We build camera drones under contract for a large consumer electronics company, which reviews the contract every year and counts returned units against us.
It wants a foldable mini camera quadcopter that travellers can carry in a jacket and fly within a minute.

1. Volume is 100,000 a year.
2. Take-off mass is 249 g at most, battery included, to stay under the 250 g limit of the lightest drone class.
3. Folded, and not counting the rotor blades, it fits a pouch of 160 x 105 x 65 mm.
4. It opens and closes by hand. The arms must stay open in flight and closed in the pouch.
5. It hovers for 26 minutes in still air on one charge.
6. The picture stays level and steady while the aircraft banks 30 degrees or swings 20 degrees to either side. The view tilts from 30 degrees above the horizon to straight down.
7. The customer supplies the camera module: 14.4 mm square, 14.9 mm deep including an 11 mm lens barrel, 3.8 g, 1 W.
8. It detects obstacles ahead, behind and below.
9. It survives a firm landing on one foot, 5 N upward. The camera never touches flat ground.
10. It works from -10 to 40 °C in dry weather.
11. The user changes the battery without tools. Charging is by USB-C, and video is stored on a microSD card.
12. Bought bearings and plain fasteners are catalogue sizes with more than one source, so that a contract change can't stop the line.
13. We are a precision moulding and small-metalwork shop with an electronics line. Our moulds don't fill below 0.4 mm, and our narrowest grooving tool is 0.5 mm wide.

## Design

## What 249 g and 26 minutes leave

Hover takes 0.249 × 9.81 / 4 = 0.61 N from each rotor. Two cells of 8.66 Wh weigh 68 g and give 17.3 Wh, so 26 minutes allows 40 W for everything.

The other load cases are:
- 1.9 N of thrust on a rotor at peak motor torque
- 5 N up on one foot
- the motor's reaction of 20 mN·m on its arm

## Main choices

| Choice | Taken | Alternative | Why it loses |
|---|---|---|---|
| Rotor | 125 mm | 100 mm | Ideal hover power rises from 11 to 14 W |
| | | 135 mm | Its tips would touch the tail, 67 mm from the rear shaft |
| Rear arms | fold under the front ones | swing flat beside them | Two more 18 mm motor pods make it about 131 mm wide; 105 is allowed |
| Steady picture | three-axis gimbal | crop the image | At 30° of bank a level 4:3 crop keeps 43% of the area |
| Arm hold | sprung face cams | friction washer | It doesn't press the arm on its stop |
| Obstacles | three stereo pairs | single range finders | Each gives one distance, not an outline |

The gimbal hangs in the nose and the battery slides in from the tail. They balance about the middle of the rotors: about 81 g × 22 mm behind against 24 g × 70 mm ahead.

## Folding two arms into one strip

The front arms are 81 mm from pin to rotor and swing 110° rearward on upright pins. The rear arms turn 180° down and forward on level pins and end under the front hinges. The rear motor seats are 16 mm lower than the front ones. The folded airframe is 145 x 95 x 56 mm.

The front legs sweep through the place where an open rear arm stands, so the rear arms must be folded first.

## Holding an arm on its stop

Each hinge has a fixed and a sliding cam with 0.7 mm lobes. At both stops the cams still stand 14° up their 30° ramps, less 3° for the ears' play, so the spring keeps pressing. The spring gives 19 N/mm × 1.3 mm = 25 N. On the ramp this is 25 × 0.7 / 0.524 = 33 mN·m before friction. With grease I expect about 26 mN·m on the stop and 45 to 57 to fold by hand.

Seen from above, the left front and right rear rotors turn anticlockwise and the other two clockwise, so the motors' reaction presses the front arms open. Turning the other way, it would pull them toward the fold with up to 20 mN·m, and the hold would be only 1.3 times that, too little against a fall. Braking turns the reaction round, so the motor controller brakes a rotor with 10 mN·m at most.

| Axis | Asked | Available |
|---|---|---|
| Rotor | about 6 mN·m in hover | 12 rated, 20 peak |
| Front fold | the motor's reaction presses it on its stop; 10 mN·m the other way when the rotor brakes | about 26 |
| Rear fold | thrust closes it on its stop | about 26, or 0.5 N of down-force at the rotor |
| Gimbal pitch, roll | 0.12 and 0.19 mN·m for each mm out of balance | 1 rated, 2 peak |
| Gimbal yaw | 0.12 mN·m for each mm, banked 30° | 1 rated, 2 peak |

## Landing loads at the hinges

A front foot is 84 mm from its pin. The pin's head and the cam's journal are 10 mm apart, so 5 × 84 / 10 = 42 N pushes sideways at the head. A socket in the top shell holds it. A rib joins the left and right sockets, so that thrust on one arm works against thrust on the other. A gusset stands under each front hinge.

A rear foot is 57 mm from its pin's line. With the cam's torque, (286 + 26) / 6.3 = 50 N lands on a stop 6.3 mm from the pin. This stop is a steel finger, 3 x 2 mm in section: 50 × 1.3 / 2 = 33 MPa. In the frame's PC-ABS this would be over half the yield stress of about 55 MPa, so the finger is part of a steel hinge base, and the orange hood covers it.

## Rotors

Each motor is a direct-drive outrunner on two flanged 2 x 5 x 2.3 bearings. Thrust pulls the bell upward, and a clip under the lower bearing holds it through a shim that sets the end play. The magnets run 0.2 mm from the stator, so the seats of bell and base are each turned in one setting. The clip's groove is 0.5 mm wide, our narrowest.

Each blade swings on a shoulder screw with 0.1 mm of end play. Its trailing edge thins to 0.4 mm at the tip, where our mould stops filling.

## Keeping rotor vibration out of the picture

Three small direct-drive motors turn yaw, roll and pitch. The camera sits 2.1 mm off the middle to balance the pitch motor on its other side. Four silicone bells of 0.43 N/mm carry about 24 g: √(1720 / 0.024) / 2π = 43 Hz. The rotors turn at 137 Hz in hover, so about a ninth of their shake passes.

The front legs put the feet 42.5 mm below the motor seats, which leaves the tilting camera more than 5 mm above the ground when it hangs level, and about 3 mm at full roll. The rear feet are short, and the aircraft stands 4.6° nose-up.

## Pieces at 100,000 a year

| Pieces | Material | Process | What it asks of the shape |
|---|---|---|---|
| Frame, top shell, belly cover | PC-ABS | injection moulding | 1.05 mm skins, draft, leaning notch edges |
| Masks, light parts, gimbal plate | PC | injection moulding | straight draw |
| Arms, legs, arm covers, blades | PA6-GF30 | injection moulding | open channels closed by covers |
| Battery case, lid | PC-ABS V0 | injection moulding, ultrasonic weld | flat rim |
| Hinge cams, rear hinge bases | stainless 420 | metal injection moulding, hardened | small, even sections |
| Gimbal rotor cups | stainless 420 | metal injection moulding | gate outside the running gap |
| Hinge pins, motor and gimbal shafts | stainless 420 | cold heading, hardening; shafts ground | round, stepped |
| Motor bases and bells, gimbal links, heat sink | aluminium A380 | die casting, seats and holes cut | draft, stock at seats |
| Stereo brackets | aluminium 5052-H32 | stamping | flat, 0.8 mm |
| Dampers | silicone | compression moulding | a core forms the bell |

## Heat, leads and bought parts

The main board lies in the belly, with processor and radio (5 W) against a finned sink. Slots in the cover lie between the fins. There is no fan, which saves mass.

Three motor leads run inside each arm, with an antenna cable in the front ones. They loop round the front hinges and pass beside the rear pins. Gimbal leads cross each joint near its axis. The video cable leaves through a hollow trunnion. The battery's six blades are rated 20 A against a 14 A peak.

Bearings are 2 x 5 x 2.3, 2 x 4 x 1.2 and MR85. Clips are DIN 6799, and plain machine screws ISO 7045.

## Assembly and service

1. Build the motors, the arms and the rear hinges.
2. Fit the arms, closing the front hinges in the frame. Add the inertial, port and upper boards, and solder the motor leads.
3. Hang the gimbal; fit the nose mask and top shell.
4. Turn it belly up. Fit the main board, plug its leads, and add the sink and belly cover.
5. Screw on the blades and slide in the battery.

The user changes blades with a 1.5 mm hex key. A new arm means opening the shells and soldering three leads; a front arm also has an antenna cable to plug in.

## Check against the brief

| Need | Verdict |
|---|---|
| 1 Volume | Processes suit it; tool output to be tested |
| 2 Mass | To be tested: 249 - 1.5 = 247.5 g nominal. With a 15 mm GNSS antenna it would be 249 g, and about half would be over; the 12 mm one saves 4.2 × (1 - 0.8²) = 1.5 g and costs reception. Whether 1.5 g covers the spread of cells and mouldings is to be tested |
| 3 Folded size | Met: 145 x 95 x 56 mm against 160 x 105 x 65 mm |
| 4 Folding | To be tested; the motors' reaction presses the front arms open, and the hold has 26 / 10 = 2.6 times the reaction of a braking rotor. Folded, the same 26 mN·m presses each arm shut; whether that is enough in the pouch, and whether it flies within a minute, is to be tested too |
| 5 Hover | Missed in practice: 17.3 / 40 gives 26 minutes only to an empty pack, 23 with a 10% reserve. With it, 26 needs 17.3 × 0.9 / 0.433 = 36 W; more cells would break the mass limit. Will the buyer take 23? |
| 6 Picture | Ranges met in hover: roll -34 to +33°, yaw ±25°, pitch -125 to +35°. With the nose more than 5° down, the view no longer reaches 30° up, so the flight controller limits the nose-down lean to 35° less the view's upward tilt, which costs speed. Missed in wind and in braking: there the aircraft leans as it must, and the view gives way. This stays open: the pitch stop's slot must reach beyond 35°, or the buyer must agree to the lower view. Steadiness to be tested |
| 7 Module | Fit met: 14.4 mm square, 14.9 mm deep, barrel in an 11.1 mm bore. Heat open: on the ground 1 W warms the housing by about 1 / (10 × 0.0018) = 56 K, so the firmware must limit the camera there too |
| 8 Obstacles | Pairs fitted, 43 mm apart in front and 22 mm elsewhere; range to be tested |
| 9 Landing | Camera clearance met at rest, about 3 mm at worst; how far the dampers and arms give in a firm landing must be worked out. Strength to be tested |
| 10 Temperature | To be tested: the cells at -10 °C, the sink and the camera in hover at 40 °C |
| 11 Battery, ports | Met; 5 to 6 N on each latch |
| 12 Catalogue parts | Sizes met, as listed above; second sources aren't shown and must be named before release, first for the flanged 2 x 4 x 1.2 bearing |
| 13 Shop limits | Met, right at the limit in the blade tips (0.4 mm) and the motor shaft's groove (0.5 mm) |

Weak spots:
- **Heat on the ground.** With the rotors stopped, 5 W / (10 W/m²K × 0.0031 m²) is far too hot for the fins alone, so the processor is slowed. The radio's 2 W alone would still heat them by 65 K, so a thermistor on the main board touches the sink through a soft pad. By it the firmware throttles both and switches them off before the belly can burn a hand, but never in flight; its setting is to be tested.
- **Folding order.** The user has to learn it, so the arms need a mark, which isn't in the model yet.
- **Loose blades.** Nothing holds them when the aircraft is folded; a holder must be added.
- **Water.** The vents and motors are open; the brief asks for dry weather only.

## Three minutes short

To hover for 26 minutes with a reserve, 4 W must still be found in the rotors, the motors or the electronics, and the model that follows doesn't have them. Its release waits for the buyer's answers on 23 minutes and on the view in wind, for the arms' mark, the blade holder, the camera's clearance in a firm landing and the second sources, and for the weighing of a first batch. The limits on lean, on rotor braking and on the camera's heat on the ground, and the thermistor's setting, can follow in firmware, before delivery.

design.py (build123d, millimetres) builds the pieces and their assembly, and ends with product, the parts list, where each made piece names the folder of its shop programs. Its other words: bodies: what moves as one, the first standing still; joins: how the copies of a body hold; joints: a tree, each at 0 in the pose drawn; stops: copies that meet at the end of a range; followers: pushed along until they touch; springs: their two ends; cables: drawn only; order: each copy with the way it comes from, and how far; show: about six seconds of the product at work; limbs: a latch, tab or flap that bends as part of its piece; yearly: how many are made in a year; spec: the ratings, loads, sizes and flows of such a product; drives: what moves each axis; tools: tool points with their payload; balances: it walks, flies, swims or balances; tolerances: datums, sizes and fits that matter, by piece. Part 1 of 3:

FILE: design.py
"""Folding 249 g camera quadcopter with a three-axis gimbal.

Sizes are in the airframe: x to the aircraft's left, y to the tail, z along the rotor shafts, origin amid the rotors.
"""
import functools
from itertools import accumulate
from math import asin, atan2, cos, degrees, dist, hypot, radians, sin, tan

from build123d import *


# ---- Layout
FRONT_ROTOR, REAR_ROTOR = (100, -67.5), (87.5, 67.5)
FRONT_SEAT, REAR_SEAT = 41, 25  # height of the motor seats
FRONT_PIVOT, FRONT_FOLD = (27.7, -30), 110
REAR_PIVOT, REAR_AXIS_Z, REAR_FOLD = (26.5, 45), 21.5, 180  # middle of the hinge face
REAR_AXIS = -32  # direction of the rear hinge pin from +x
REAR_ROOT, REAR_CORE = 4.5, (5.1, 1.8)  # the beam crosses the pin this far from the hinge face; a core in its root
ROTOR_ANGLES = (-120, -59, -58, -121)  # front left, front right, rear left, rear right
BLADE_SWINGS = (0, -6, 0, 2, 0, 1, 0, 4)  # each blade on its pivot
BLADE_RANGE = (-123, 128)  # from straight out until an anticlockwise blade meets the bell, or its neighbour
ROTOR_HANDS = (1, -1, -1, 1)  # 1 turns anticlockwise, seen from above; so the motors' reaction presses the front arms open
SIDES = (1, -1)

# ---- Body
WALL, RIB, DRAFT, SHUT_OFF = 1.05, 1.0, 0.6, 3  # the edges of a notch lean by SHUT_OFF, where steel shuts on steel
PARTING, SEAM, BELLY = 41, 17.5, 13  # top shell to frame; frame to belly cover; underside
DECK, CHIN = 22, 34.4  # undersides of the battery floor and of the nose
NOSE_PLAN = [(0, -85), (8, -84.2), (16, -82), (23, -79.4), (27.4, -75.2), (30.4, -66), (32.5, -54), (33.2, -43), (32.8, -33), (32.2, -25), (30, -19.6), (26, -15.2)]
TAIL_PLAN = [(23.1, -2), (23.1, 12), (23, 26), (22.8, 40), (22.6, 48), (22.3, 52.4), (21, 55.2), (18, 56.5), (10, 57.2), (0, 57.5)]
TOP_PLAN = [*NOSE_PLAN, (23.9, -12), (23.2, -8), *TAIL_PLAN]
CHIN_PLAN = [*NOSE_PLAN, (21, -11), (12, -7), (0, -6)]
BULKHEAD = -45
HULL_PLAN = [(0, BULKHEAD), (9, BULKHEAD), (16, BULKHEAD), (19.5, -44.7), (22, -43), (23, -39.5), (23.1, -34), (23.1, -24), (23.1, -12), *TAIL_PLAN]
CROWN, CROWN_RISE = 11.9, 0.029  # height of the top shell at y = 0, and its rise for each mm toward the tail
# share of the crown's height, inset, share of the width, shortening at the nose and at the tail, slope of the skin from upright
TOP_ROWS = [(0, 0, 1, 0, 0, 0), (0.28, 0.2, 1, 0, 0, 7), (0.51, 0.7, 1, 0, -0.2, 20), (0.68, 1.8, 1, 0, -0.9, 42), (0.775, 3, 0.965, 0.3, -1.6, 68),
            (0.855, 3, 0.82, 2.4, -0.7, 78), (0.925, 3, 0.61, 5.5, 0.4, 83), (0.975, 3, 0.36, 10.5, 1.6, 87), (1, 3, 0.1, 18, 3, 90)]
CHIN_ROWS = [(PARTING, 0), (38.8, 0.15), (36.8, 0.6), (35.3, 1.6), (CHIN, 3.4)]  # height, inset
CHIN_ROOM = [(PARTING + 1, 1), (38.9, 1.2), (37.2, 1.6), (36.1, 2.4), (CHIN + WALL, 3.7)]
HULL_INSET = 0.5  # the hull's sides lean in so far from the parting to the seam
BELLY_ROWS = [(SEAM, HULL_INSET, 0), (15.8, 0.7, 1.2), (14.3, 1.4, 3.6), (13.4, 2.5, 5.6), (BELLY, 3.8, 7)]  # height, inset, chamfer at the front
BELLY_ROOM = [(SEAM + 0.5, 1.5, 0.1), (16, 1.75, 2), (15, 2.2, 4.1), (14.4, 3, 5.6), (BELLY + WALL, 4, 6.8)]
BAY_HALF, BAY_Y = 15, (-79, -46.5)  # opening for the gimbal
VENT_W, VENT_PITCH = 2, 4  # the belly's slots lie between the sink's fins
VENT_ROWS = [(-42, -29, 5), (-21, -1, 7), (2, 22, 7), (39.5, 49, 7)]  # from y, to y, slots: inlets in the front slope, two rows under the sink, outlets
INLET_XS, INLET_W, INLET_H = (-12, -6, 0, 6, 12), 4.4, 3.2  # in the bulkhead, behind the gimbal
DECK_WINDOW = (-7, 7, 28, 53)  # lightens the battery floor behind the main board
HOOD_Z = REAR_AXIS_Z + 5  # the hood's underside
HOOD_ROWS = [(22, 31, 52.6, 30.2), (27, 32, 51.4, 29.6), (29.6, 33, 48.4, 28.8), (31.3, 34, 43, 28)]  # x, front, back, top
HINGE_NOTCH = (20.8, 35, 48.2)  # inner x, front and back of the rear hinge's opening
GUSSET_Y, GUSSET_Z, CROSS_RIB_Z = FRONT_PIVOT[1] - 3.2, 26.5, 47.3  # under each front hinge; from one front hinge to the other in the top shell

# ---- Screws and their places
TAP_D, TAP_LENGTHS, TAP_HEAD = 1.4, (4, 8), 2.7  # thread-forming screws
PILOT, CLEAR, BOSS, WELL, WELL_BOSS = 1.1, 1.6, 3.4, 3.1, 5.1
SHELL_SCREWS = [(26.3, -54), (19.8, 31)]
BOARD_POSTS = [(19, -21), (19, 22)]
NAV_POST, BELLY_POST, PORT_POST = (15.5, -33), (16.6, 37.8), (10, 45.5)
BELLY_SEAT = 15.6
SHELL_RIB_YS, BELLY_TAB_YS = (40, 45), (-28, 28)

# ---- Stereo cameras and lights
EYE_X, EYE_D, EYE_FACE, EYE_BACK, EYE_WINDOW = 21.6, 11.5, -82.3, -76.6, 9.4
BAND_TOP, BAND_HALF, BAND_FOOT = 44.6, 11, 15.3
NOSE_R = 44  # radius of the nose in plan
LIGHT_HALF, LIGHT_FOOT, LIGHT_H, EYE_CHAMFER = 6.7, 5.6, 1.7, 0.3
PAIR_X, PAIR_WINDOW, GLASS = 11, 6, 0.5  # rear and downward pairs
STRIP, STRIP_W, STRIP_HOLE = 0.8, 6.6, 2  # stereo brackets
TAIL_EYE_Z, TAIL_MASK_Y, TAIL_MASK_HALF, TAIL_MASK_H = 45.9, 54.6, 15.6, 8.3
DOWN_EYE_Y, DOWN_EYE_Z = 32.5, 15.9
VISION_W, VISION_T, VISION_LENS, VISION_L = 5.6, 2.4, 4, 2.9

# ---- Boards
PCB = 0.8
MAIN_Z, UPPER_Z, PORT_Z = 19.6, 42.15, 18.6
BOARD_HALF, BOARD_Y = 21, (-24, 25)
NAV_HALF, NAV_Y = 18.5, (-43, -25.5)
PORT_HALF, PORT_Y, PORT_FACE = 12, (38, 55.6), 56.8
CARD_SOCKET, CARD_PROUD, CARD_END = (13.85, 15.95, 1.68), 1.6, PORT_FACE - 0.2  # push-push microSD socket, Hirose DM3AT; a locked card stands so far out of it, and ends inside the port face
GUIDE_X, GUIDE_T = (7.4, 10.6), 1.1  # status lights beside the ports
IMU_AT, IMU_SIZE, IMU_FOAM = (0, -35), (13, 13), 2
SOC_AT, SOC_W, SOC_T, THERMAL_PAD = (0, 3), 14, 1.3, 1  # the sink squeezes the pad to 0.7
RADIO_AT, RADIO_W, RADIO_T, RADIO_PAD = (10, -12), 5, 0.9, 1.5  # and this pad to 1.1
SENSOR_AT, SENSOR, SENSOR_PAD = (-10.5, 3), (1.6, 0.8, 0.8), (3, 1.5)  # thermistor that feels the sink through its pad, squeezed to 1.2
SINK_Z, SINK_T, SINK_HALF, FIN_H, FIN_PITCH, FINS = 16.6, 1, 15.5, 2.2, 4, 8
VISION_X, FRONT_ROW = 18.2, -21.4  # all the main board's sockets are on its underside, and are plugged before the sink goes on; pairs are left, then right
SOCKETS = {"front vision": (VISION_X, -5.5), "rear vision": (VISION_X, 3), "down vision": (VISION_X, 12), "video": (0, -9.5), "ports": (0, 22), "roll": (-VISION_X, -14.5), "nose light": (0, -14.2), "inertial": (7, -17.5),
           "pitch": (-13.3, FRONT_ROW), "navigation": (-6.7, FRONT_ROW), "power": (0, -20.2), "controller": (6.7, FRONT_ROW), "yaw": (13.3, FRONT_ROW)}
ANTENNA_SOCKETS = [(VISION_X, -10.75), (VISION_X, -14.25)]
DRIVERS, MOTOR_PADS = [(11.5, -9.5), (11.5, 8.5)], 7.8  # on the motor controller board; a motor's pads lie so far outward of its driver
MOTOR_PAD_PITCH, POWER_PITCH = 2.7, (2.8, 1.2)  # the power lead's pads on the upper board, and its plug on the main board
POWER_PADS, COMMAND_SOCKET, NAV_SOCKET, PORT_SOCKET, IMU_SOCKET = (-12.4, -21.5), (12.8, -21.3), (-8.5, -28.5), (0, 45.3), (4, 0)
PLUG_Y, PLUG_Z, PLUG_HALF, BLADE_PITCH, CONTACTS = -17, 36, 8, 2.5, 6

# ---- Battery
PACK_HALF, PACK_WALL, PACK_Y, PACK_Z, PACK_RIM = 17.1, 1.1, -16, DECK + WALL + 0.05, 40.5  # the cells have 1.8, or 12%, to swell into
PACK_ROOF, PACK_GUIDE, PACK_GUIDE_AT = PACK_RIM + 1.15, (3, 38), (14.5, 5)  # what is over the lid leaves it 0.15: two strips under the upper board, and the top shell's tail
LEAD_IN = (1, 0.6)  # length and height of the chamfers on the pack's nose and on the mouth
CELL, CELL_Y = (31.2, 62, 7.3), -9
PACK_BOARD_Y, PACK_BOARD, CELL_PAD = -11.8, (31, 16), 2
LATCH_ROOT, LATCH_X, LATCH_T, LATCH_Z, HOOK_Y, HOOK, HOOK_PLAY = 38.4, 18.8, 1.6, 30.6, 50.2, 0.8, 0.2  # about 5 N on each pad frees the hooks
CATCH_END, LATCH_END, GRIP_YS = 51.9, 58.4, (53.6, 55.6, 57.6)  # behind the catch the frame is cut away for the fingers; ribs on the pads
MOUTH_HALF = LATCH_X + LATCH_T + 0.1
BUTTON_Z = 32
PACK_BOARD_Z = PACK_Z + 1.2 + PACK_BOARD[1] / 2
TAB_X, TAB_ZS, BUTTON_PADS, THERMISTOR_PADS = 8, [PACK_Z + 1 + (k + 0.5) * CELL[2] for k in range(2)], (13.3, 37.6), (-13.3, 38.6)

# ---- Arms
BEAM_HALF, BEAM_R, ARM_WALL = 4.1, 1.9, 1.0
POD_D, POD_RIM, RIM_NOTCH, FRONT_NOTCH, REAR_NOTCH = 18.2, 2.5, (1.6, 0.8), -60, -110  # a notch in each rim, and its direction from the arm
FRONT_RIM, FRONT_TOP, TONGUE_TOP, FRONT_POD_BOTTOM = 37.4, 47.6, 46.3, 32.5
LEG_TOP, LEG_TOP_D, LEG_FOOT, LEG_FOOT_D, LEG_Z, FOOT_R = (3.1, -0.7), 11.4, (2.3, -2.4), 7, -1.5, 1.4
ANTENNA = (4, 26, PCB)
REAR_TOP, REAR_DEPTH, REAR_POD_BOTTOM, REAR_BLOCK = 28.8, 5, 18.6, 7.3
REAR_FOOT_Z, REAR_FOOT_ROWS = 10, [(19, 6.1, 8.9, 54), (11.4, 6.25, 8.3, 50), (10, 6.3, 8.2, 40)]  # height, inner and outer radius, half angle
FRONT_COVER_XS, FRONT_SCREW_Y, FRONT_SCREW_SEAT, REAR_COVER_XS, REAR_SCREW_Y = (19, 62), -0.6, 37.6, (15, 39), -1.7
LEG_SCREW_L, LEG_SCREW_SEAT = 8, 35  # one motor screw of each front arm holds the leg too
ROOT_WALL = 1.7  # of the front arm, where it meets its stops
REAR_LEAD_WAY = (5.9, 2.4)  # the folded rear arm leaves its leads this room under the hood: beside the pin, and above it

# ---- Fold hinges
BARREL_D, BARREL_L, BARREL_GAP = 9.2, 9.8, 0.15
PIN_D, PIN_HEAD, PIN_HEAD_T, PIN_GRIP, PIN_GROOVE, PIN_GROOVE_W, PIN_HOLE = 2.5, 4.4, 1.4, 13.3, 1.9, 0.55, 2.55
JOURNAL_D, JOURNAL_L, SOCKET_D, SOCKET_DEPTH = 6.2, 1.3, 6.27, 4.4  # the barrel's mouth rides on the fixed cam
CAM_D, CAM_BORE, CAM_T, EARS, EAR_R, EAR_GAP = 6.05, 2.6, 1.5, (2, 1.4), 3.65, 0.08  # unequal ears: a cam goes in one way only
TRACKS = [(2.4, 4.15), (4.45, CAM_D)]  # one lobe on each, half a turn apart, so that the cams repeat only once in a turn
LOBE, RAMP, NOSE = 0.7, 30, 50  # the ramps, 38 and 27 degrees steep, are greased; degrees across the sliding cam's lobes
PRELOAD = 14  # degrees by which the cams stand on their ramps at either stop; the ears' play takes 3 of them
SPRING_D, SPRING_WIRE, SPRING_L, SPRING_FREE = 4.8, 0.75, 4.8, 6.1  # 25 to 32 N: 26 mN m press an arm on its stop, 45 to 57 fold it
FRONT_BOSS_D, FRONT_BOSS_Z, LEDGE_Z, SEATED_EAR_R = 10.2, 36.3, 33, 4
BASE_T, BASE_HALF, BASE_WEB, FOOT_Z, FOOT_T, FOOT_W = 3.5, 2.3, 1.4, 17.7, 1.2, 4
FOOT_SCREWS, FOOT_PEGS, PEG_D, FOOT_ROOT = [(-12.5, 0), (-8.5, -8)], [(-4.8, 3.9), (-5.7, -4.6)], 1.3, (-6.4, -3, 5.6)  # in the hinge's frame
FINGER_L, FINGER_Y, FINGER_T = 2.5, (5, 8), 2  # the steel stop that takes a rear arm's thrust and landing load

# ---- Rotor motor, size 1503; heights above its seat
BELL_D, BELL_TOP, SPOKE_Z, CAN_Z, CAN_BORE = 17.5, 8.95, 7.6, (2.8, 7.9), 16.5
STATOR_D, STATOR_Z, SLOTS, POLES, AIR_GAP = 14.6, (3.3, 6.3), 9, 12, 0.2
SPIGOT_L, CHAMFER = 1, 0.2  # the bell's spigot in the can; lead-ins of the motors' seats
TUBE_D, TUBE_TOP, BASE_H, MOTOR_PCD, MOTOR_SCREW, PITCH = 7, 5.7, 2.2, 10.4, 1.6, 0.35
MOTOR_BEARING = (2, 5, 2.3, 6.1, 0.6)  # F682ZZ: bore, outside, width, flange, its thickness
SHAFT_Z, SHAFT_GROOVE, SHAFT_SEAT = (-2, 9.3), 1.5, (2.02, 6.6)  # the seat that is pressed into the bell, and where it starts
SHAFT_GROOVE_W = 0.5  # the narrowest grooving tool
SHIM_D, SHIM_T = 3, 0.2  # between the clip and the bearing's inner ring; its thickness is picked to set the end play
POST_R, POST_D, POST_TOP = 4.9, 3.7, 11
HUB_D, HUB_H, HUB_FLOOR, SHOULDER_D, SHOULDER_L, BLADE_HEAD, BLADE_THREAD = 5.4, 2.9, 1.7, 2.2, 1.8, 3.3, 2.8
BLADE_HEAD_T, BLADE_KEY, BLADE_SOCKET = 1.05, 1.5, 0.8
AEROFOIL = [(0, 0), (0.02, 0.42), (0.08, 0.76), (0.25, 1), (0.6, 1), (0.86, 0.88)]  # share of the chord, share of the thickness
# station from the pivot; leading edge y, z; trailing edge y, z (z from the top of the hub); greatest thickness; thickness of the trailing edge, as thin as the mould fills
BLADE_ROWS = [(1.2, 1.9, -1.3, -1.9, -1.7, 2.2, 1.1), (4.5, 3.1, -0.9, -3, -2.3, 1.9, 1), (8, 4.7, -0.6, -6, -3.6, 1.45, 0.9), (13, 5.8, -0.5, -9.5, -4.6, 1.2, 0.85), (19, 6, -0.7, -10.5, -4.9, 1.1, 0.8),
              (30, 5.4, -1.2, -9.6, -4.8, 1, 0.8), (42, 4.6, -1.9, -8.4, -4.5, 1, 0.6), (51, 3.6, -2.4, -7.9, -4.3, 0.95, 0.4), (55.5, 2.2, -2.8, -7.7, -4.2, 0.95, 0.4), (57.4, -0.8, -3.2, -7.2, -4.2, 0.95, 0.4)]  # hanging in its play, it clears the front arm by 1.3

# ---- Gimbal
YAW_Y, YAW_Z, PITCH_Y, PITCH_Z, CAMERA_X = -66, 35.3, -71, 18.5, 2.1
YAW_RANGE, ROLL_RANGE, PITCH_RANGE = (-25, 25), (-34, 33), (-125, 35)
CAMERA_HALF, CAMERA_BACK, BEZEL_D, LENS_Y, WINDOW_D = 10.9, 4, 16.3, -12, 14.2
CAMERA_ROWS = [(CAMERA_BACK, CAMERA_HALF, 9.3), (-3.5, CAMERA_HALF, 9), (-6.2, 10.3, 8), (-8.2, 8.8, 6)]  # y, half width, half height
CAMERA_CHAMFER, CAMERA_SCREW = 2.3, (9.1, 4.4)
MODULE_W, MODULE_Y, MODULE_LENS = 14.4, (-2.4, 3.9), 11
MODULE_PAD_W, MODULE_PAD_T = 7, 2.5  # thermal pad behind the sensor, which the camera's back squeezes to 2.1
RING_D, RING_BORE, RING_Z = 14.7, 12.5, (0.3, 5.1)  # motor housings; z from the driven link's face
CUP_D, CUP_WALL, CUP_H = 12.2, 0.45, 3.35  # its rim and magnet ring run clear under the Hall sensors
GIMBAL_STATOR_D, GIMBAL_STATOR_Z, GIMBAL_TUBE, GIMBAL_TUBE_Z, GIMBAL_FLANGE = 9.8, (1.35, 3.45), 6.1, 1.1, 1.05
COLLAR_D, COLLAR_T, KEY_FLAT, GATE_FLAT = 13.3, 0.5, 6.3, 0.35  # a motor base's collar sits on a shoulder in its ring, clocked by a flat
GIMBAL_BEARING = (2, 4, 1.2, 4.8, 0.4)  # bore, outside, width, flange, its thickness
GIMBAL_SHAFT_Z, GIMBAL_HEAD, GIMBAL_HEAD_T, GIMBAL_KEY = (-2, 0.4, 5.6), 2.8, 0.5, 1.3  # its point, its shoulder and the underside of its head
IDLER_BEARING, SLEEVE_WALL, SLEEVE_X, IDLER_END = (5, 8, 2), 0.5, (9.6, 13.3), 15.8  # MR85; the video plug passes the sleeve lengthwise
CAP_H = 2.5
OVERRUN = 1  # degrees past each axis's range at which it meets its stop
YAW_STOP_R, YAW_STOP_D, ROLL_STOP_HALF, PITCH_STOP_R, PITCH_PIN, PITCH_PIN_X = 11, 2.6, 3.9, 5.45, 1, (8.9, 12.9)
YOKE_Y, YOKE_HALF = (14.6, 16.6), 3.6  # inner and outer face of its back, from the pitch axis
YOKE_SEAT_HALF = 6.3  # the roll motor's cup is clamped on a flat seat, without draft or parting line
YAW_ARM_HALF, YAW_ARM_T = 3.6, 2
RISER_Y, RISER_SLOT = PITCH_Y + YOKE_Y[0] - 0.8, (4, 2.6)  # the leads rise from the roll axis, ahead of the yoke's back, through a slot in the yaw arm
PLATE_T, PLATE_ARM, DAMPERS = 1.1, 5.4, [(19.6, -69), (19.6, -52)]
DAMPER_D, DAMPER_NECK, DAMPER_WALL, DAMPER_LIP = 7, 2.6, 0.55, 0.6  # 30 Shore A, 0.43 N/mm each: the gimbal bounces at 43 Hz, a third of the rotors' speed in hover

# ---- Worked out
FRONT_L = dist(FRONT_ROTOR, FRONT_PIVOT)
FRONT_ANGLE = degrees(atan2(FRONT_ROTOR[1] - FRONT_PIVOT[1], FRONT_ROTOR[0] - FRONT_PIVOT[0]))
REAR_CROSS = (REAR_PIVOT[0] + REAR_ROOT * cos(radians(REAR_AXIS)), REAR_PIVOT[1] + REAR_ROOT * sin(radians(REAR_AXIS)))
REAR_L = dist(REAR_ROTOR, REAR_CROSS)
REAR_ANGLE = degrees(atan2(REAR_ROTOR[1] - REAR_CROSS[1], REAR_ROTOR[0] - REAR_CROSS[0]))
REAR_BEAM = Location((REAR_ROOT, 0, 0), (0, 0, REAR_ANGLE - REAR_AXIS))  # the rear beam in its hinge's frame
CLIP_Z = -MOTOR_BEARING[4] - SHIM_T  # a shaft clip's upper face
CAM_LIFT = LOBE * PRELOAD / RAMP + 0.01
SPRING_START = JOURNAL_L + CAM_LIFT + LOBE + CAM_T  # from the hinge face
PLATE_TOP = YAW_Z + RING_Z[1]
X, Y, Z = Vector(1, 0, 0), Vector(0, 1, 0), Vector(0, 0, 1)
ALONG_X, ALONG_Y = Plane.YZ, Plane((0, 0, 0), x_dir=X, z_dir=-Y)  # sketch planes: (y, z) along +x; (x, z) along -y


# ---- Features

def both(places):
    """Each place and its mirror image."""
    return [(side * x, y) for x, y in places for side in SIDES]


def polar(r, angle, about=(0, 0)):
    return about[0] + r * cos(radians(angle)), about[1] + r * sin(radians(angle))


def rod(at, d, length, way=Z, draft=0):
    """A round boss or hole that narrows by its draft as it runs along way."""
    plane, end = Plane(at, z_dir=way), d / 2 - length * tan(radians(draft))
    return Solid.make_cone(d / 2, end, length, plane) if draft else Solid.make_cylinder(d / 2, length, plane)


def post(at, d, z0, z1, draft=0):
    """An upright rod from z0 to z1."""
    return rod((*at, z0), d, abs(z1 - z0), Z if z1 > z0 else -Z, draft)


def pilot(at, mouth, floor):
    """A cored hole for a thread-forming screw."""
    return post(at, PILOT + 0.06, mouth, floor, 0.8)


def outline(points, z, r=0, plane=Plane.XY):
    face = Face(Wire.make_polygon([(u, v, z) for u, v in points]))
    return plane.location * (face.fillet_2d(r, face.vertices()) if r else face).outer_wire()


def inset(points, by):
    """A polygon with each side moved inward."""
    turn = 1 if sum(a[0] * b[1] - b[0] * a[1] for a, b in zip(points, [*points[1:], points[0]])) > 0 else -1
    out = []
    for a, p, b in zip([points[-1], *points], points, [*points[1:], points[0]]):
        m, n = (Z.cross(Vector(*v) - Vector(*u)).normalized() * turn for u, v in ((a, p), (p, b)))
        q = Vector(*p) + (m + n) * (by / (1 + m.dot(n)))
        out.append((q.X, q.Y))
    return out


def prism(points, z0, z1, draft=0, r=0, plane=Plane.XY):
    """A polygon drawn from z0 to z1 on a plane, narrowing by its draft, with corners of radius r."""
    if not draft:
        return Solid.extrude(Face(outline(points, z0, r, plane)), plane.z_dir * (z1 - z0))
    return Solid.make_loft([outline(points, z0, r, plane), outline(inset(points, abs(z1 - z0) * tan(radians(draft))), z1, r, plane)], ruled=True)


def rect(u0, u1, v0, v1):
    return [(u0, v0), (u1, v0), (u1, v1), (u0, v1)]


def block(x0, x1, y0, y1, z0, z1, draft=0, r=0):
    return prism(rect(x0, x1, y0, y1), z0, z1, draft, r)


def hexagon(flats, angle=0, about=(0, 0)):
    return [polar(flats / 2 / cos(radians(30)), angle + 60 * k, about) for k in range(6)]


def cut(*tools):
    for tool in tools:
        add(tool, mode=Mode.SUBTRACT)


def join(*features):
    for feature in features:
        add(feature)


def paired(*features):
    """Features of the left side, with their mirror images."""
    return [*features, *(feature.mirror(Plane.YZ) for feature in features)]


def turned(profile):
    """An outline of (radius, height) revolved about Z."""
    return Solid.revolve(Face(Wire.make_polygon([(r, 0, z) for r, z in profile])), 360, Axis.Z)


def ring(outside, bore, z0, z1):
    return turned(rect(bore / 2, outside / 2, z0, z1))


def seat(d, z0, z1, lead=CHAMFER):
    """A bore about Z with a lead-in at each end."""
    return turned([(0, z0), (d / 2 + lead, z0), (d / 2, z0 + lead), (d / 2, z1 - lead), (d / 2 + lead, z1), (0, z1)])


def rib(a, b, z0, z1, thickness=RIB):
    """An upright wall from a to b."""
    return Pos(*a) * Rot(0, 0, degrees(atan2(b[1] - a[1], b[0] - a[0]))) * block(0, dist(a, b), -thickness / 2, thickness / 2, z0, z1, DRAFT)


def keyed(d, reach, z0, z1, gap=0.0, draft=0):
    """A cam's outline, or its socket's: a round with the wide ear toward +x and the narrow one toward -x."""
    ears = [block(0, side * (reach + 1), -width / 2 - gap, width / 2 + gap, z0, z1, draft) for side, width in zip(SIDES, EARS)]
    return [post((0, 0), d, z0, z1, draft), *(ear & post((0, 0), 2 * (reach + gap), z0, z1, draft) for ear in ears)]


def other_hand(piece):
    with BuildPart() as mirrored:
        add(piece)
        mirror(about=Plane.XZ, mode=Mode.REPLACE)
    return mirrored.part


def contour(plan, z, by=0.0, width=1.0, nose=0.0, tail=0.0, rise=0.0):
    """The body's outline at height z: the plan moved inward, narrowed, shortened at its ends and tilted."""
    points = [Vector(x, y) for x, y in [*plan[::-1], *((-x, y) for x, y in plan[1:-1])]]
    steps = [(b - a).length for a, b in zip(points, [*points[1:], points[0]])]
    front, back, out = plan[0][1] + by, plan[-1][1] - by, []
    for k, p in enumerate(points):
        way = (p - points[k - 1]).normalized() * steps[k] + (points[(k + 1) % len(points)] - p).normalized() * steps[k - 1]
        q = p - Z.cross(way).normalized() * by
        share = (q.Y - front) / (back - front)
        y = q.Y + nose * (1 - share) ** 2 - tail * share ** 2
        out.append(Vector(q.X * width, y, z + rise * y))
    return Wire([Edge.make_spline(out, periodic=True, parameters=[0, *accumulate(steps)])])


def even(rows, count, reach=(1, 1)):
    """Rows at even steps on smooth curves through the given ones; reach weighs their first columns."""
    steps = [hypot(*(w * (v - u) for w, u, v in zip(reach, a, b))) for a, b in zip(rows, rows[1:])]
    rates = [[(v - u) / h for u, v in zip(a, b)] for a, b, h in zip(rows, rows[1:], steps)]
    slopes = [rates[0], *([2 * p * q / (p + q) if p * q > 0 else 0 for p, q in zip(a, b)] for a, b in zip(rates, rates[1:])), rates[-1]]
    out = []
    for i in range(count):
        s, k = i * sum(steps) / (count - 1), 0
        while k < len(steps) - 1 and s > steps[k]:
            s, k = s - steps[k], k + 1
        t, h = s / steps[k], steps[k]
        out.append([(1 + 2 * t) * (1 - t) ** 2 * a + t * (1 - t) ** 2 * h * p + t * t * (3 - 2 * t) * b + t * t * (t - 1) * h * q for a, b, p, q in zip(rows[k], rows[k + 1], slopes[k], slopes[k + 1])])
    return out


@functools.cache
def top_skin(wall=0.0):
    """The top shell's outside, or the room that lies a wall inside it."""
    rows = [(PARTING + share * CROWN - wall * (sin(radians(slope)) if share else 0.5), by + wall * cos(radians(slope)), width, nose, tail + wall * 0.6 * sin(radians(slope)) ** 4, share * CROWN_RISE) for share, by, width, nose, tail, slope in TOP_ROWS]
    return Solid.make_loft([contour(TOP_PLAN, *row) for row in even(rows, 17, (1, 1, 20))])


def between(rows, room, share):
    return even([[a + (b - a) * share for a, b in zip(outer, inner)] for outer, inner in zip(rows, room)], 6)


@functools.cache
def chin_skin(share=0.0):
    """The nose and shoulders under the parting: outside (0), room (1), or between."""
    return Solid.make_loft([contour(CHIN_PLAN, z, by) for z, by in between(CHIN_ROWS, CHIN_ROOM, share)])


@functools.cache
def belly_skin(share=0.0):
    return Solid.make_loft([contour(HULL_PLAN, z, by, nose=nose) for z, by, nose in between(BELLY_ROWS, BELLY_ROOM, share)])


def hull(z0, by0, z1, by1):
    return Solid.make_loft([contour(HULL_PLAN, z0, by0), contour(HULL_PLAN, z1, by1)], ruled=True)


def hull_room(wall):
    """The battery tunnel and the bay ahead of it."""
    return hull(DECK + wall, wall + 0.4, PARTING + 1, wall - 0.02)


def arm_sweep(z0, z1, snug=0.0):
    """What the left front arm passes through between its two stops; it is as wide as the arm so far from z0."""
    shut, half = FRONT_ANGLE + FRONT_FOLD, BEAM_HALF - snug * tan(radians(SHUT_OFF))
    front, back = polar(half, FRONT_ANGLE - 90, FRONT_PIVOT), polar(half, shut + 90, FRONT_PIVOT)
    return prism([front, polar(22, FRONT_ANGLE, front), polar(28, FRONT_ANGLE + FRONT_FOLD / 2, FRONT_PIVOT), polar(22, shut, back), back], z0, z1, -SHUT_OFF)


def rear_hinge(x, y):
    """A place in the left rear hinge's frame, in the airframe."""
    return polar(y, REAR_AXIS + 90, polar(x, REAR_AXIS, REAR_PIVOT))


def mask_band(gap):
    """The nose mask between the eyes, seen from ahead."""
    top, low = PARTING + EYE_D / 2 + gap - 0.15, PARTING - EYE_D / 2 + 0.15
    with BuildSketch(ALONG_Y.offset(-EYE_BACK - 2 * gap)) as band:
        with BuildLine():
            ThreePointArc((-EYE_X, top), (0, BAND_TOP + gap), (EYE_X, top))
            Polyline((EYE_X, top), (EYE_X, low), (BAND_FOOT, low), (BAND_HALF, PARTING), (-BAND_HALF, PARTING), (-BAND_FOOT, low), (-EYE_X, low), (-EYE_X, top))
        make_face()
    return Solid.extrude(band.sketch.face(), -Y * 12)


def nose_arc(by):
    """All that lies behind the nose's curve, moved inward."""
    return post((0, NOSE_PLAN[0][1] + NOSE_R), 2 * (NOSE_R - by), 30, 52)


def frame_openings():
    """Hinge notches that run up through the deck."""
    return paired(block(HINGE_NOTCH[0], 24, *HINGE_NOTCH[1:], SEAM - 1, HOOD_Z, DRAFT))


def roof_lead_in(half, low, face):
    """All that lies under the roof of the battery's mouth, with its chamfer at the tail."""
    return prism([(50, low), (60, low), (60, PACK_ROOF + LEAD_IN[1]), (face, PACK_ROOF + LEAD_IN[1]), (face - LEAD_IN[0], PACK_ROOF), (50, PACK_ROOF)], -half, half, plane=ALONG_X)


def light_outline(gap=0.0, top=PARTING - 0.05):
    return [(-LIGHT_FOOT - gap, PARTING - LIGHT_H), (LIGHT_FOOT + gap, PARTING - LIGHT_H), (LIGHT_HALF + gap, top), (-LIGHT_HALF - gap, top)]


def top_shell_notches():
    """For the front arms, the nose mask and the tail mask."""
    return [*paired(arm_sweep(TONGUE_TOP + 0.2, PARTING - 1), post(FRONT_PIVOT, BARREL_D + 0.4, TONGUE_TOP + 0.2, PARTING - 1, -SHUT_OFF), rod((EYE_X, EYE_BACK + 0.1, PARTING), EYE_D + 0.1, 12, -Y)),
            mask_band(0.05), prism(tail_mask_outline(0.05, 1), -52, -60, r=2.5, plane=ALONG_Y), roof_lead_in(PACK_HALF + 0.2, PARTING - 1, 56.9)]


def nose_notches():
    """In the frame's rim: for the eyes, the light window and the front arms."""
    eye = prism([(BAND_HALF - 0.8, PARTING + 1), (BAND_FOOT - 0.1, 35.4), (BAND_FOOT, CHIN - 1), (32, CHIN - 1), (32, PARTING + 1)], -EYE_BACK - 1, 90, plane=ALONG_Y)
    return [*paired(eye & block(0, 40, -95, EYE_BACK, CHIN - 1, PARTING + 1, -SHUT_OFF), arm_sweep(FRONT_BOSS_Z - 0.4, PARTING + 1, 0.2)), prism(light_outline(0.08, PARTING + 0.01), 82, 90, plane=ALONG_Y)]


def battery_mouth():
    """With the lead-in at its floor, and room for the fingers beside the latches."""
    floor = DECK + WALL
    side = [(PACK_HALF + 0.05, floor), (PACK_HALF + 0.45, LATCH_Z - 0.2), (MOUTH_HALF, LATCH_Z - 0.2), (MOUTH_HALF + 0.1, PARTING + 1)]
    lead_in = [(56, floor), (57, floor - LEAD_IN[1] + 0.1), (60, floor - LEAD_IN[1] + 0.1), (60, floor + 0.1), (56, floor + 0.1)]
    return [prism([*side, *((-x, z) for x, z in side[::-1])], -50, -60, plane=ALONG_Y), prism(lead_in, -PACK_HALF - 0.05, PACK_HALF + 0.05, plane=ALONG_X),
            block(-24, 24, CATCH_END + 0.6, 60, LATCH_Z - 0.2, PARTING + 1, -SHUT_OFF)]


def shell_screw_wells(more=0.0):
    return [post(at, WELL + 0.15 + more, z, PARTING - 1.1 + more / 2, 0.5) for at, z in zip(both(SHELL_SCREWS), (CHIN - 0.5, CHIN - 0.5, DECK - 0.5, DECK - 0.5))]


# ---- Body pieces

def make_top_shell():
    inner = top_skin(WALL / 2)
    with BuildPart() as shell:
        add(top_skin())
        cut(top_skin(WALL))
        bosses = paired(post(SHELL_SCREWS[0], BOSS, PARTING, 55, -DRAFT), block(SHELL_SCREWS[1][0] - BOSS / 2, 24, SHELL_SCREWS[1][1] - BOSS / 2, SHELL_SCREWS[1][1] + BOSS / 2, PARTING, 55, -DRAFT, 1.2))
        ribs = paired(*(block(20.6, 24, y - RIB / 2, y + RIB / 2, PARTING, 55, -DRAFT) for y in SHELL_RIB_YS))
        # sockets that hold the heads of the front hinge pins, and the rib that sets one arm's thrust against the other's
        sockets = paired(post(FRONT_PIVOT, PIN_HEAD + 2.2, TONGUE_TOP + 0.2, 55, -DRAFT) - post(FRONT_PIVOT, PIN_HEAD + 0.1, TONGUE_TOP, 55))
        reach = FRONT_PIVOT[0] - PIN_HEAD / 2 - 0.6
        cross = block(-reach, reach, FRONT_PIVOT[1] - 0.45, FRONT_PIVOT[1] + 0.45, CROSS_RIB_Z, 55, -DRAFT)
        join(*(feature & inner for feature in [*bosses, *ribs, *sockets, cross]))
        join(*paired(*(block(20.6, 21.5, y - RIB / 2, y + RIB / 2, PARTING - 1, PARTING) for y in SHELL_RIB_YS)))  # tabs that locate it in the frame
        cut(*(post(at, PILOT, PARTING - 1, PARTING + 6) for at in both(SHELL_SCREWS)))
        cut(*top_shell_notches())
    return shell.part


def make_frame():
    deck_top = DECK + WALL
    with BuildPart() as frame:
        join(hull(SEAM, HULL_INSET, PARTING, 0), chin_skin())
        cut(chin_skin(1), hull_room(WALL), hull(SEAM - 1, HULL_INSET + WALL, DECK, HULL_INSET + WALL + 0.1))
        # nose: gimbal bay, notches, holes for the dampers
        cut(block(-BAY_HALF, BAY_HALF, *BAY_Y, CHIN - 0.5, CHIN + 2, r=4))
        cut(*nose_notches())
        cut(*(post(at, DAMPER_D, CHIN - 1, CHIN + 2) for at in both(DAMPERS)))
        # front hinges: boss, gusset, socket of the fixed cam
        gusset = prism([(22.2, GUSSET_Z), (22.7, GUSSET_Z), (31, LEDGE_Z), (31, CHIN + 0.4), (22.2, CHIN + 0.4)], -GUSSET_Y - 1, -GUSSET_Y + 1, plane=ALONG_Y) & rib((22, GUSSET_Y), (32, GUSSET_Y), CHIN + 0.4, GUSSET_Z, 1.15)
        join(*paired(post(FRONT_PIVOT, FRONT_BOSS_D, FRONT_BOSS_Z, LEDGE_Z, DRAFT), gusset))
        socket = Pos(*FRONT_PIVOT) * Rot(0, 0, FRONT_ANGLE + 90 + FRONT_FOLD / 2)
        cut(*paired(*(socket * tool for tool in keyed(JOURNAL_D + 0.03, SEATED_EAR_R + 0.12, FRONT_BOSS_Z - CAM_T, FRONT_BOSS_Z + 0.5, 0.03)), post(FRONT_PIVOT, PIN_HOLE, LEDGE_Z - 1, FRONT_BOSS_Z)))
        # rear hinges: hood, opening, and the skirt, bosses, pegs and ribs that carry the hinge base
        foot_top = FOOT_Z + FOOT_T
        hood = Solid.make_loft([outline([(y0, HOOD_Z), (y1, HOOD_Z), (y1 - 0.2, HOOD_Z + 1.1), (y1 - 2.2, top), (y0 + 4.5, top), (y0 + 0.2, HOOD_Z + 1.1)], x, plane=ALONG_X) for x, y0, y1, top in HOOD_ROWS])
        skirt = prism([rear_hinge(*p) for p in ((-7.7, 2.7), (-BASE_WEB - 0.2, 2.7), (-BASE_WEB - 0.2, 4), (-7.9, 4))], HOOD_Z + 0.1, foot_top, DRAFT)
        screws, pegs = ([rear_hinge(*p) for p in places] for places in (FOOT_SCREWS, FOOT_PEGS))
        join(*paired(hood))
        cut(*frame_openings(), *paired(prism([rear_hinge(*p) for p in rect(-10, 0, -2.5, 3.6)], SEAM - 1, foot_top + 0.1)))
        join(*paired(skirt, *(post(at, PEG_D + 1.2, top, foot_top, DRAFT) for at, top in zip(pegs, (HOOD_Z + 0.1, DECK + 0.5))), *(post(at, PEG_D, foot_top, FOOT_Z + 0.2) for at in pegs)))
        walls = [((screws[0][0], 55.9), screws[0]), (screws[0], rear_hinge(-6.2, 0.6)), screws, (screws[1], pegs[1]), (screws[1], BELLY_POST), (BELLY_POST, (21.7, HINGE_NOTCH[1] - 1))]
        join(*paired(*(rib(a, b, DECK + 0.5, foot_top + 0.4) for a, b in walls)))
        for at in both(screws):
            add(post(at, BOSS - 0.1, foot_top, DECK + 0.5, -DRAFT))
            cut(pilot(at, foot_top, DECK + 0.1))
        # posts for the boards and the belly cover; those beside the battery guide it
        for at, low in [*((at, MAIN_Z + PCB) for at in both(BOARD_POSTS)), *((at, BELLY_SEAT) for at in both([NAV_POST]))]:
            join(post(at, BOSS - 0.3, UPPER_Z, DECK + 0.5, -1), post(at, BOSS, low, DECK + 0.4, -1.5))
            cut(pilot(at, UPPER_Z, UPPER_Z - 4.5), pilot(at, low, low + 5))
        join(*paired(*(block(x + 1, 22.4, y - 0.65, y + 0.65, DECK + 0.5, 35, DRAFT) for x, y in BOARD_POSTS)))
        for at, low in [*((at, BELLY_SEAT) for at in both([BELLY_POST])), *((at, PORT_Z + PCB) for at in both([PORT_POST]))]:
            add(post(at, BOSS, low, DECK + 0.5, -1.5))
            cut(pilot(at, low, low + 4.5))
        # wells of the top shell's screws
        join(*(post(at, WELL_BOSS - 0.1, PARTING, z, -0.5) for at, z in zip(both(SHELL_SCREWS), (CHIN + 0.5, CHIN + 0.5, DECK + 0.5, DECK + 0.5))))
        cut(*shell_screw_wells(), *(post(at, CLEAR, PARTING - 2, PARTING + 1) for at in both(SHELL_SCREWS)))
        # cable ways through the deck, battery stops, latch catches, tail openings
        cut(*paired(block(7.8, 12.8, -42, -26, DECK - 1, deck_top + 1, r=1)), block(-6, 6, -27, -24.5, DECK - 1, deck_top + 1, r=1))
        cut(block(*DECK_WINDOW, DECK - 1, deck_top + 1, r=3))
        join(*paired(block(10, 14, PACK_Y - 1.2, PACK_Y + 0.1, DECK + 0.5, deck_top + 2.5)))
        join(*paired(block(MOUTH_HALF, 21.6, HOOK_Y + HOOK_PLAY, CATCH_END, PARTING, DECK + 0.5, -DRAFT)))
        cut(*battery_mouth(), *(block(x - INLET_W / 2, x + INLET_W / 2, BULKHEAD - 1, BULKHEAD + 3, SEAM - 1, SEAM + INLET_H, 1) for x in INLET_XS))
        cut(block(-GUIDE_X[1] - 0.15, GUIDE_X[1] + 0.15, 54, 60, SEAM - 1, DECK - 0.1, 1))
    return frame.part


def belly_wells():
    return both([NAV_POST, BELLY_POST])


def usb_notch():
    return block(-4.7, 4.7, 54, 60, PORT_Z - 3.4, SEAM + 1)


def make_belly_cover():
    with BuildPart() as cover:
        add(belly_skin())
        cut(belly_skin(1))
        # tabs that locate it in the frame
        tab = [(20.4, SEAM + 1), (21.15, SEAM + 1), (21.35, SEAM + 0.6), (21.35, SEAM - 0.1), (22, SEAM - 0.3), (21.8, 15.8), (20.4, 14.6)]
        join(*paired(*(prism(tab, -y - 1, -y + 1, plane=ALONG_Y) & rib((20, y), (23, y), BELLY, SEAM + 1.1) for y in BELLY_TAB_YS)))
        join(*(post(at, WELL_BOSS, BELLY_SEAT, BELLY + 0.5) for at in belly_wells()))
        cut(*(tool for at in belly_wells() for tool in (post(at, WELL, BELLY - 1, BELLY_SEAT - 1.1), post(at, CLEAR, BELLY, SEAM))))
        for at in both([(PAIR_X, DOWN_EYE_Y)]):
            add(post(at, PAIR_WINDOW + 2, BELLY + 0.5, DOWN_EYE_Z))
            cut(post(at, PAIR_WINDOW + 0.1, BELLY - 1, BELLY + GLASS + 0.1), post(at, VISION_LENS + 0.6, BELLY, SEAM))
        with BuildSketch(Plane.XY.offset(BELLY - 1)):
            for y0, y1, count in VENT_ROWS:
                with Locations((0, (y0 + y1) / 2)), GridLocations(VENT_PITCH, 0, count, 1):
                    SlotOverall(y1 - y0, VENT_W, rotation=90)
        extrude(amount=SEAM - BELLY + 1, taper=1, mode=Mode.SUBTRACT)
        cut(usb_notch())
    return cover.part


def make_nose_mask():
    band = mask_band(0)
    with BuildPart() as mask:
        add(band & nose_arc(0.25))
        cut(nose_arc(1.55))
        for x, _ in both([(EYE_X, 0)]):
            eye = rod((x, EYE_BACK, PARTING), EYE_D, EYE_BACK - EYE_FACE, -Y, 1)
            add(eye.chamfer(EYE_CHAMFER, None, [eye.edges().sort_by(Axis.Y)[0]]))
            cut(rod((x, EYE_FACE + GLASS + 0.2, PARTING), EYE_WINDOW - 0.2, 3, -Y), rod((x, EYE_BACK + 0.1, PARTING), VISION_LENS + 2, 3.4, -Y, 1))
            cut(rod((x, EYE_BACK, PARTING), VISION_LENS + 0.6, 8, -Y))
    return mask.part


def make_light_window():
    with BuildPart() as window:
        add(prism(light_outline(), 82.3, 90, plane=ALONG_Y) & nose_arc(0.1))
    return window.part


def make_status_light_guide():
    with BuildPart() as guide:
        with BuildSketch():
            RectangleRounded(GUIDE_X[1] - GUIDE_X[0], DECK - SEAM - 0.15, 0.3)
        extrude(amount=GUIDE_T)
    return guide.part


def tail_mask_outline(gap, below=0):
    top, low = PACK_ROOF + TAIL_MASK_H + gap, PACK_ROOF - 4 * below
    side = [(TAIL_MASK_HALF + gap + (top - z) * tan(radians(SHUT_OFF)), z) for z in (low, top)]
    return [*side, *((-x, z) for x, z in side[::-1])]


def make_tail_mask():
    with BuildPart() as mask:
        add(prism(tail_mask_outline(0), -TAIL_MASK_Y, -TAIL_MASK_Y - 1.9, r=2.45, plane=ALONG_Y))
        cut(roof_lead_in(PACK_HALF, PARTING, TAIL_MASK_Y + 2))
        for x, _ in both([(PAIR_X, 0)]):
            cut(rod((x, TAIL_MASK_Y - 1, TAIL_EYE_Z), VISION_LENS + 0.6, 4, Y), rod((x, TAIL_MASK_Y + 1.9 - GLASS - 0.05, TAIL_EYE_Z), PAIR_WINDOW + 0.1, 1, Y))
    return mask.part


def stereo_strip(half):
    """A flat aluminium strip that holds two vision cameras in line."""
    with BuildPart() as strip:
        with BuildSketch():
            SlotCenterToCenter(2 * half, STRIP_W)
            with Locations((-half, 0), (half, 0)):
                Circle(VISION_LENS / 2 + 0.05, mode=Mode.SUBTRACT)
            Circle(STRIP_HOLE / 2, mode=Mode.SUBTRACT)
        extrude(amount=STRIP)
    return strip.part


def make_front_stereo_bracket():
    return stereo_strip(EYE_X)


def make_short_stereo_bracket():
    return stereo_strip(PAIR_X)


def sink_screws():
    return both(BOARD_POSTS)


def make_heat_sink():
    top = SINK_Z + SINK_T
    with BuildPart() as sink:
        with BuildSketch(Plane.XY.offset(SINK_Z)):
            with Locations((0, sum(BOARD_Y) / 2)):
                RectangleRounded(2 * SINK_HALF, BOARD_Y[1] - BOARD_Y[0] - 1, 1.5)
            with Locations(*((0, y) for _, y in BOARD_POSTS)):
                SlotCenterToCenter(2 * BOARD_POSTS[0][0], 4)
        extrude(amount=top - SINK_Z)
        join(*(post(at, 3.95, top, MAIN_Z, 2) for at in sink_screws()))
        join(*(block(x - 0.6, x + 0.6, BOARD_Y[0] + 2, BOARD_Y[1] - 2, SINK_Z, SINK_Z - FIN_H, 2) for x in (FIN_PITCH * (k - (FINS - 1) / 2) for k in range(FINS))))
        fillet([edge for wire in sink.faces().filter_by(Plane.XY).group_by(Axis.Z)[1][0].inner_wires() for edge in wire.edges()], 0.5)
        cut(*(post(at, CLEAR, SINK_Z - 1, MAIN_Z + 1) for at in sink_screws()))
    return sink.part


def board(half, ys, holes=(), r=1.5):
    """A bare circuit board, its underside at z = 0."""
    with BuildPart() as bare:
        with BuildSketch():
            with Locations((0, sum(ys) / 2)):
                RectangleRounded(2 * half, ys[1] - ys[0], r)
            if holes:
                with Locations(*holes):
                    Circle(CLEAR / 2, mode=Mode.SUBTRACT)
        extrude(amount=PCB)
    return bare.part


def make_main_board():
    return board(BOARD_HALF, BOARD_Y, both(BOARD_POSTS))


def make_motor_controller_board():
    return board(BOARD_HALF, BOARD_Y, both(BOARD_POSTS))


def make_navigation_board():
    return board(NAV_HALF, NAV_Y, both([NAV_POST]))

def make_port_board():
    return board(PORT_HALF, PORT_Y, both([PORT_POST]), 1)


def make_inertial_board():
    return board(IMU_SIZE[0] / 2, (-IMU_SIZE[1] / 2, IMU_SIZE[1] / 2), r=1)


def make_battery_board():
    return board(PACK_BOARD[0] / 2, (-PACK_BOARD[1] / 2, PACK_BOARD[1] / 2), r=1)


def make_antenna_board():
    return board(ANTENNA[0] / 2, (0, ANTENNA[1]), r=0.5)


def pad(width, length, thickness):
    with BuildPart() as sheet:
        with BuildSketch():
            RectangleRounded(width, length, 1)
        extrude(amount=thickness)
    return sheet.part


def make_inertial_pad():
    return pad(IMU_SIZE[0] - 1, IMU_SIZE[1] - 1, IMU_FOAM)


def make_battery_pad():
    return pad(CELL[0] - 4, CELL[1] - 20, CELL_PAD)  # the lid squeezes it to 1.8


def make_battery_spacer():
    return pad(2 * TAB_X - 7, 2 * CELL[2] - 2, CELL_Y - PACK_BOARD_Y - PCB)  # between the cells' ends and their board


def make_battery_guide():
    return pad(*PACK_GUIDE, UPPER_Z - PACK_ROOF)


# ---- Battery

def pack_plan():
    """The case's outline; its tail follows the body's."""
    side = [(PACK_HALF, PACK_Y), (PACK_HALF, 56.5), (10, 57.2)]
    return [*side, (0, 57.5), *((-x, y) for x, y in side[::-1])]


def socket_notch():
    return prism([(-PLUG_HALF - 0.1, PLUG_Z - 0.1), (PLUG_HALF + 0.1, PLUG_Z - 0.1), (PLUG_HALF + 0.4, PACK_RIM + 1), (-PLUG_HALF - 0.4, PACK_RIM + 1)], -PACK_Y - 2, -PACK_Y + 1, plane=ALONG_Y)


def button_hole(length=4):
    return rod((0, 55.5, BUTTON_Z), 5.2, length, Y)


def nose_lead_in(z, way):
    """The chamfer across the pack's nose, on the face at z that looks up (1) or down (-1)."""
    long, high = LEAD_IN
    return prism([(PACK_Y - long, z - 2 * way * high), (PACK_Y + 2 * long, z + way * high), (PACK_Y - long, z + way * high)], -PACK_HALF - 1, PACK_HALF + 1, plane=ALONG_X)


def make_battery_case():
    with BuildPart() as case:
        add(prism(pack_plan(), PACK_RIM, PACK_Z, 0.5, 1.5))
        cut(prism(inset(pack_plan(), PACK_WALL), PACK_RIM, PACK_Z + 1, 0.5, 0.6), nose_lead_in(PACK_Z, -1))
        out = LATCH_X + LATCH_T
        grip = [point for y in GRIP_YS for point in ((out, y - 0.8), (out + 0.5, y - 0.3), (out + 0.5, y + 0.3), (out, y + 0.8))]
        latch = [(PACK_HALF - 0.5, LATCH_ROOT - 2), (out - 1, LATCH_ROOT - 2), (out, LATCH_ROOT - 1), (out, HOOK_Y - 2.6), (out + HOOK, HOOK_Y - 0.9), (out + HOOK, HOOK_Y), (out, HOOK_Y),
                 *grip, (LATCH_X, LATCH_END), (LATCH_X, LATCH_ROOT + 0.5), (LATCH_X - 0.5, LATCH_ROOT), (PACK_HALF - 0.5, LATCH_ROOT)]
        join(*paired(prism(latch, PACK_RIM, LATCH_Z, 0.5)))
        join(*paired(block(14, PACK_HALF - 0.6, PACK_BOARD_Y + PCB - 0.1, PACK_BOARD_Y + PCB + 1.2, PACK_Z + 0.5, PACK_Z + 12, 0.5)))  # the board's seat
        cut(socket_notch(), button_hole())
    return case.part


def make_battery_lid():
    with BuildPart() as lid:
        add(prism(pack_plan(), PACK_RIM, PACK_RIM + 1, r=1.5))
        cut(nose_lead_in(PACK_RIM + 1.1, 1))
        # tongues that locate it for the weld stand in the corners, clear of the cells
        join(*paired(*(block(11, PACK_HALF - PACK_WALL - 0.08, *ys, PACK_RIM, PACK_RIM - 0.6, r=0.45) for ys in ((PACK_Y + PACK_WALL + 0.08, PACK_Y + 2.2), (54.35, 55.35)))))
    return lid.part


# ---- Arms: x runs along the arm from its hinge, z is the airframe's

def beam(rows, rim, wall=0.0):
    """A beam open at its rim, through rows of (x, height of its crown, flare); with a wall, the room in it."""
    sections = []
    for x, crown, *flare in rows:
        way = 1 if crown > rim else -1
        half, top, low = BEAM_HALF + sum(flare) - wall * (1.15 if flare else 1), crown - way * wall, rim - way * 0.2 * bool(wall)
        lean = abs(top - low) * tan(radians(1.5))
        face = Face(Wire.make_polygon([(x, -half, low), (x, half, low), (x, half - lean, top), (x, lean - half, top)]))
        sections.append(face.fillet_2d(BEAM_R - wall, [v for v in face.vertices() if abs(v.Z - top) < 1e-6]).outer_wire())
    return Solid.make_loft(sections, ruled=True)


def motor_screws(length):
    return [polar(MOTOR_PCD / 2, 120 * k, (length, 0)) for k in range(3)]


def pod_cuts(length, rim, floor):
    """The motor's cup and the room under it, with the holes between them."""
    at, bore = (length, 0), POD_D - 2 * ARM_WALL
    return [post(at, bore - 0.3, floor, floor + 6), post(at, bore, rim - 0.2, floor - ARM_WALL, 1), block(length - 12, length - 5, -2.5, 2.5, rim - 0.2, floor - ARM_WALL),
            post(at, MOTOR_BEARING[3] + 0.2, rim, floor + 1), post((length - 5.8, 0), 2.6, rim, floor + 1), *(post(p, MOTOR_SCREW + 0.15, rim, floor + 1) for p in motor_screws(length))]


def rim_notch(length, floor, angle):
    wide, deep = RIM_NOTCH
    return Pos(length, 0) * Rot(0, 0, angle) * block(POD_D / 2 - 2, POD_D / 2 + 1, -wide / 2, wide / 2, floor + POD_RIM - deep, floor + POD_RIM + 1, -10)


def barrel_bore():
    """From the hinge face along z: lead-in, socket of journal and sliding cam, room for the spring, hole for the pin."""
    end = BARREL_GAP + SOCKET_DEPTH
    return [post((0, 0), SOCKET_D + 0.7, 0, BARREL_GAP + 0.3, 45), *keyed(SOCKET_D, EAR_R, 0, end, EAR_GAP, 0.5),
            post((0, 0), SPRING_D + 0.45, end, SPRING_START + SPRING_L, 0.5), post((0, 0), CAM_BORE, 0, PIN_GRIP)]


def front_rows():
    return [(0, FRONT_TOP), (FRONT_L - 17, FRONT_TOP), (FRONT_L - 10.5, FRONT_SEAT + POD_RIM - 0.3), (FRONT_L - 7, FRONT_SEAT + POD_RIM - 0.3)]


def front_lead_notch():
    return prism([(5, FRONT_RIM - 2), (8.4, FRONT_RIM - 2), (8.3, FRONT_RIM + 4), (5.1, FRONT_RIM + 4)], -1.8, -6, r=1.2, plane=ALONG_Y)


def rear_lead_notch():
    return block(REAR_BLOCK, REAR_BLOCK + 3.2, -6, -2, REAR_AXIS_Z - 0.2, HOOD_Z - 1.9, 1)


def front_room(wall):
    more = ROOT_WALL - ARM_WALL
    return beam([*((x, TONGUE_TOP - more, -more) for x in (4.7, 11)), (16, TONGUE_TOP), (19, FRONT_TOP), (FRONT_L - 17.3, FRONT_TOP), (FRONT_L - 10.8, FRONT_SEAT + POD_RIM - 0.5), (FRONT_L - 9.4, FRONT_SEAT + POD_RIM - 0.5)], FRONT_RIM, wall)


@functools.cache
def make_left_front_arm():
    with BuildPart() as arm:
        add(beam(front_rows(), FRONT_RIM))
        cut(prism([(-6, -6), (6.6, -6), (17.4, 6), (-6, 6)], TONGUE_TOP, FRONT_TOP + 1))  # the root passes under the shoulder
        join(post((0, 0), BARREL_D, FRONT_RIM, TONGUE_TOP, DRAFT), post((0, 0), BARREL_D, FRONT_RIM, FRONT_BOSS_Z + BARREL_GAP))
        add(post((FRONT_L, 0), POD_D, FRONT_RIM, FRONT_SEAT + POD_RIM, 1))
        cut(front_room(ARM_WALL), *pod_cuts(FRONT_L, FRONT_RIM, FRONT_SEAT))
        cut(*(Pos(0, 0, FRONT_BOSS_Z) * Rot(0, 0, 90) * tool for tool in barrel_bore()))
        cut(front_lead_notch(), rim_notch(FRONT_L, FRONT_SEAT, FRONT_NOTCH))
        for x in FRONT_COVER_XS:
            add(post((x, FRONT_SCREW_Y), BOSS - 0.4, FRONT_SCREW_SEAT + 1.1, FRONT_TOP - 0.8, -DRAFT))
            cut(post((x, FRONT_SCREW_Y), PILOT, FRONT_RIM, FRONT_TOP - 2))
    return arm.part


def make_right_front_arm():
    return other_hand(make_left_front_arm())


def leg(wall=0.0):
    """The front leg's taper; with a wall, the room for the antenna."""
    ends = [((FRONT_L + x, y, z), d / 2 - wall) for (x, y), d, z in ((LEG_TOP, LEG_TOP_D, FRONT_POD_BOTTOM + 0.3 + wall), (LEG_FOOT, LEG_FOOT_D, LEG_Z + 1.5 * wall))]
    return Solid.make_loft([Wire.make_circle(r, Plane(at)) for at, r in ends], ruled=True)
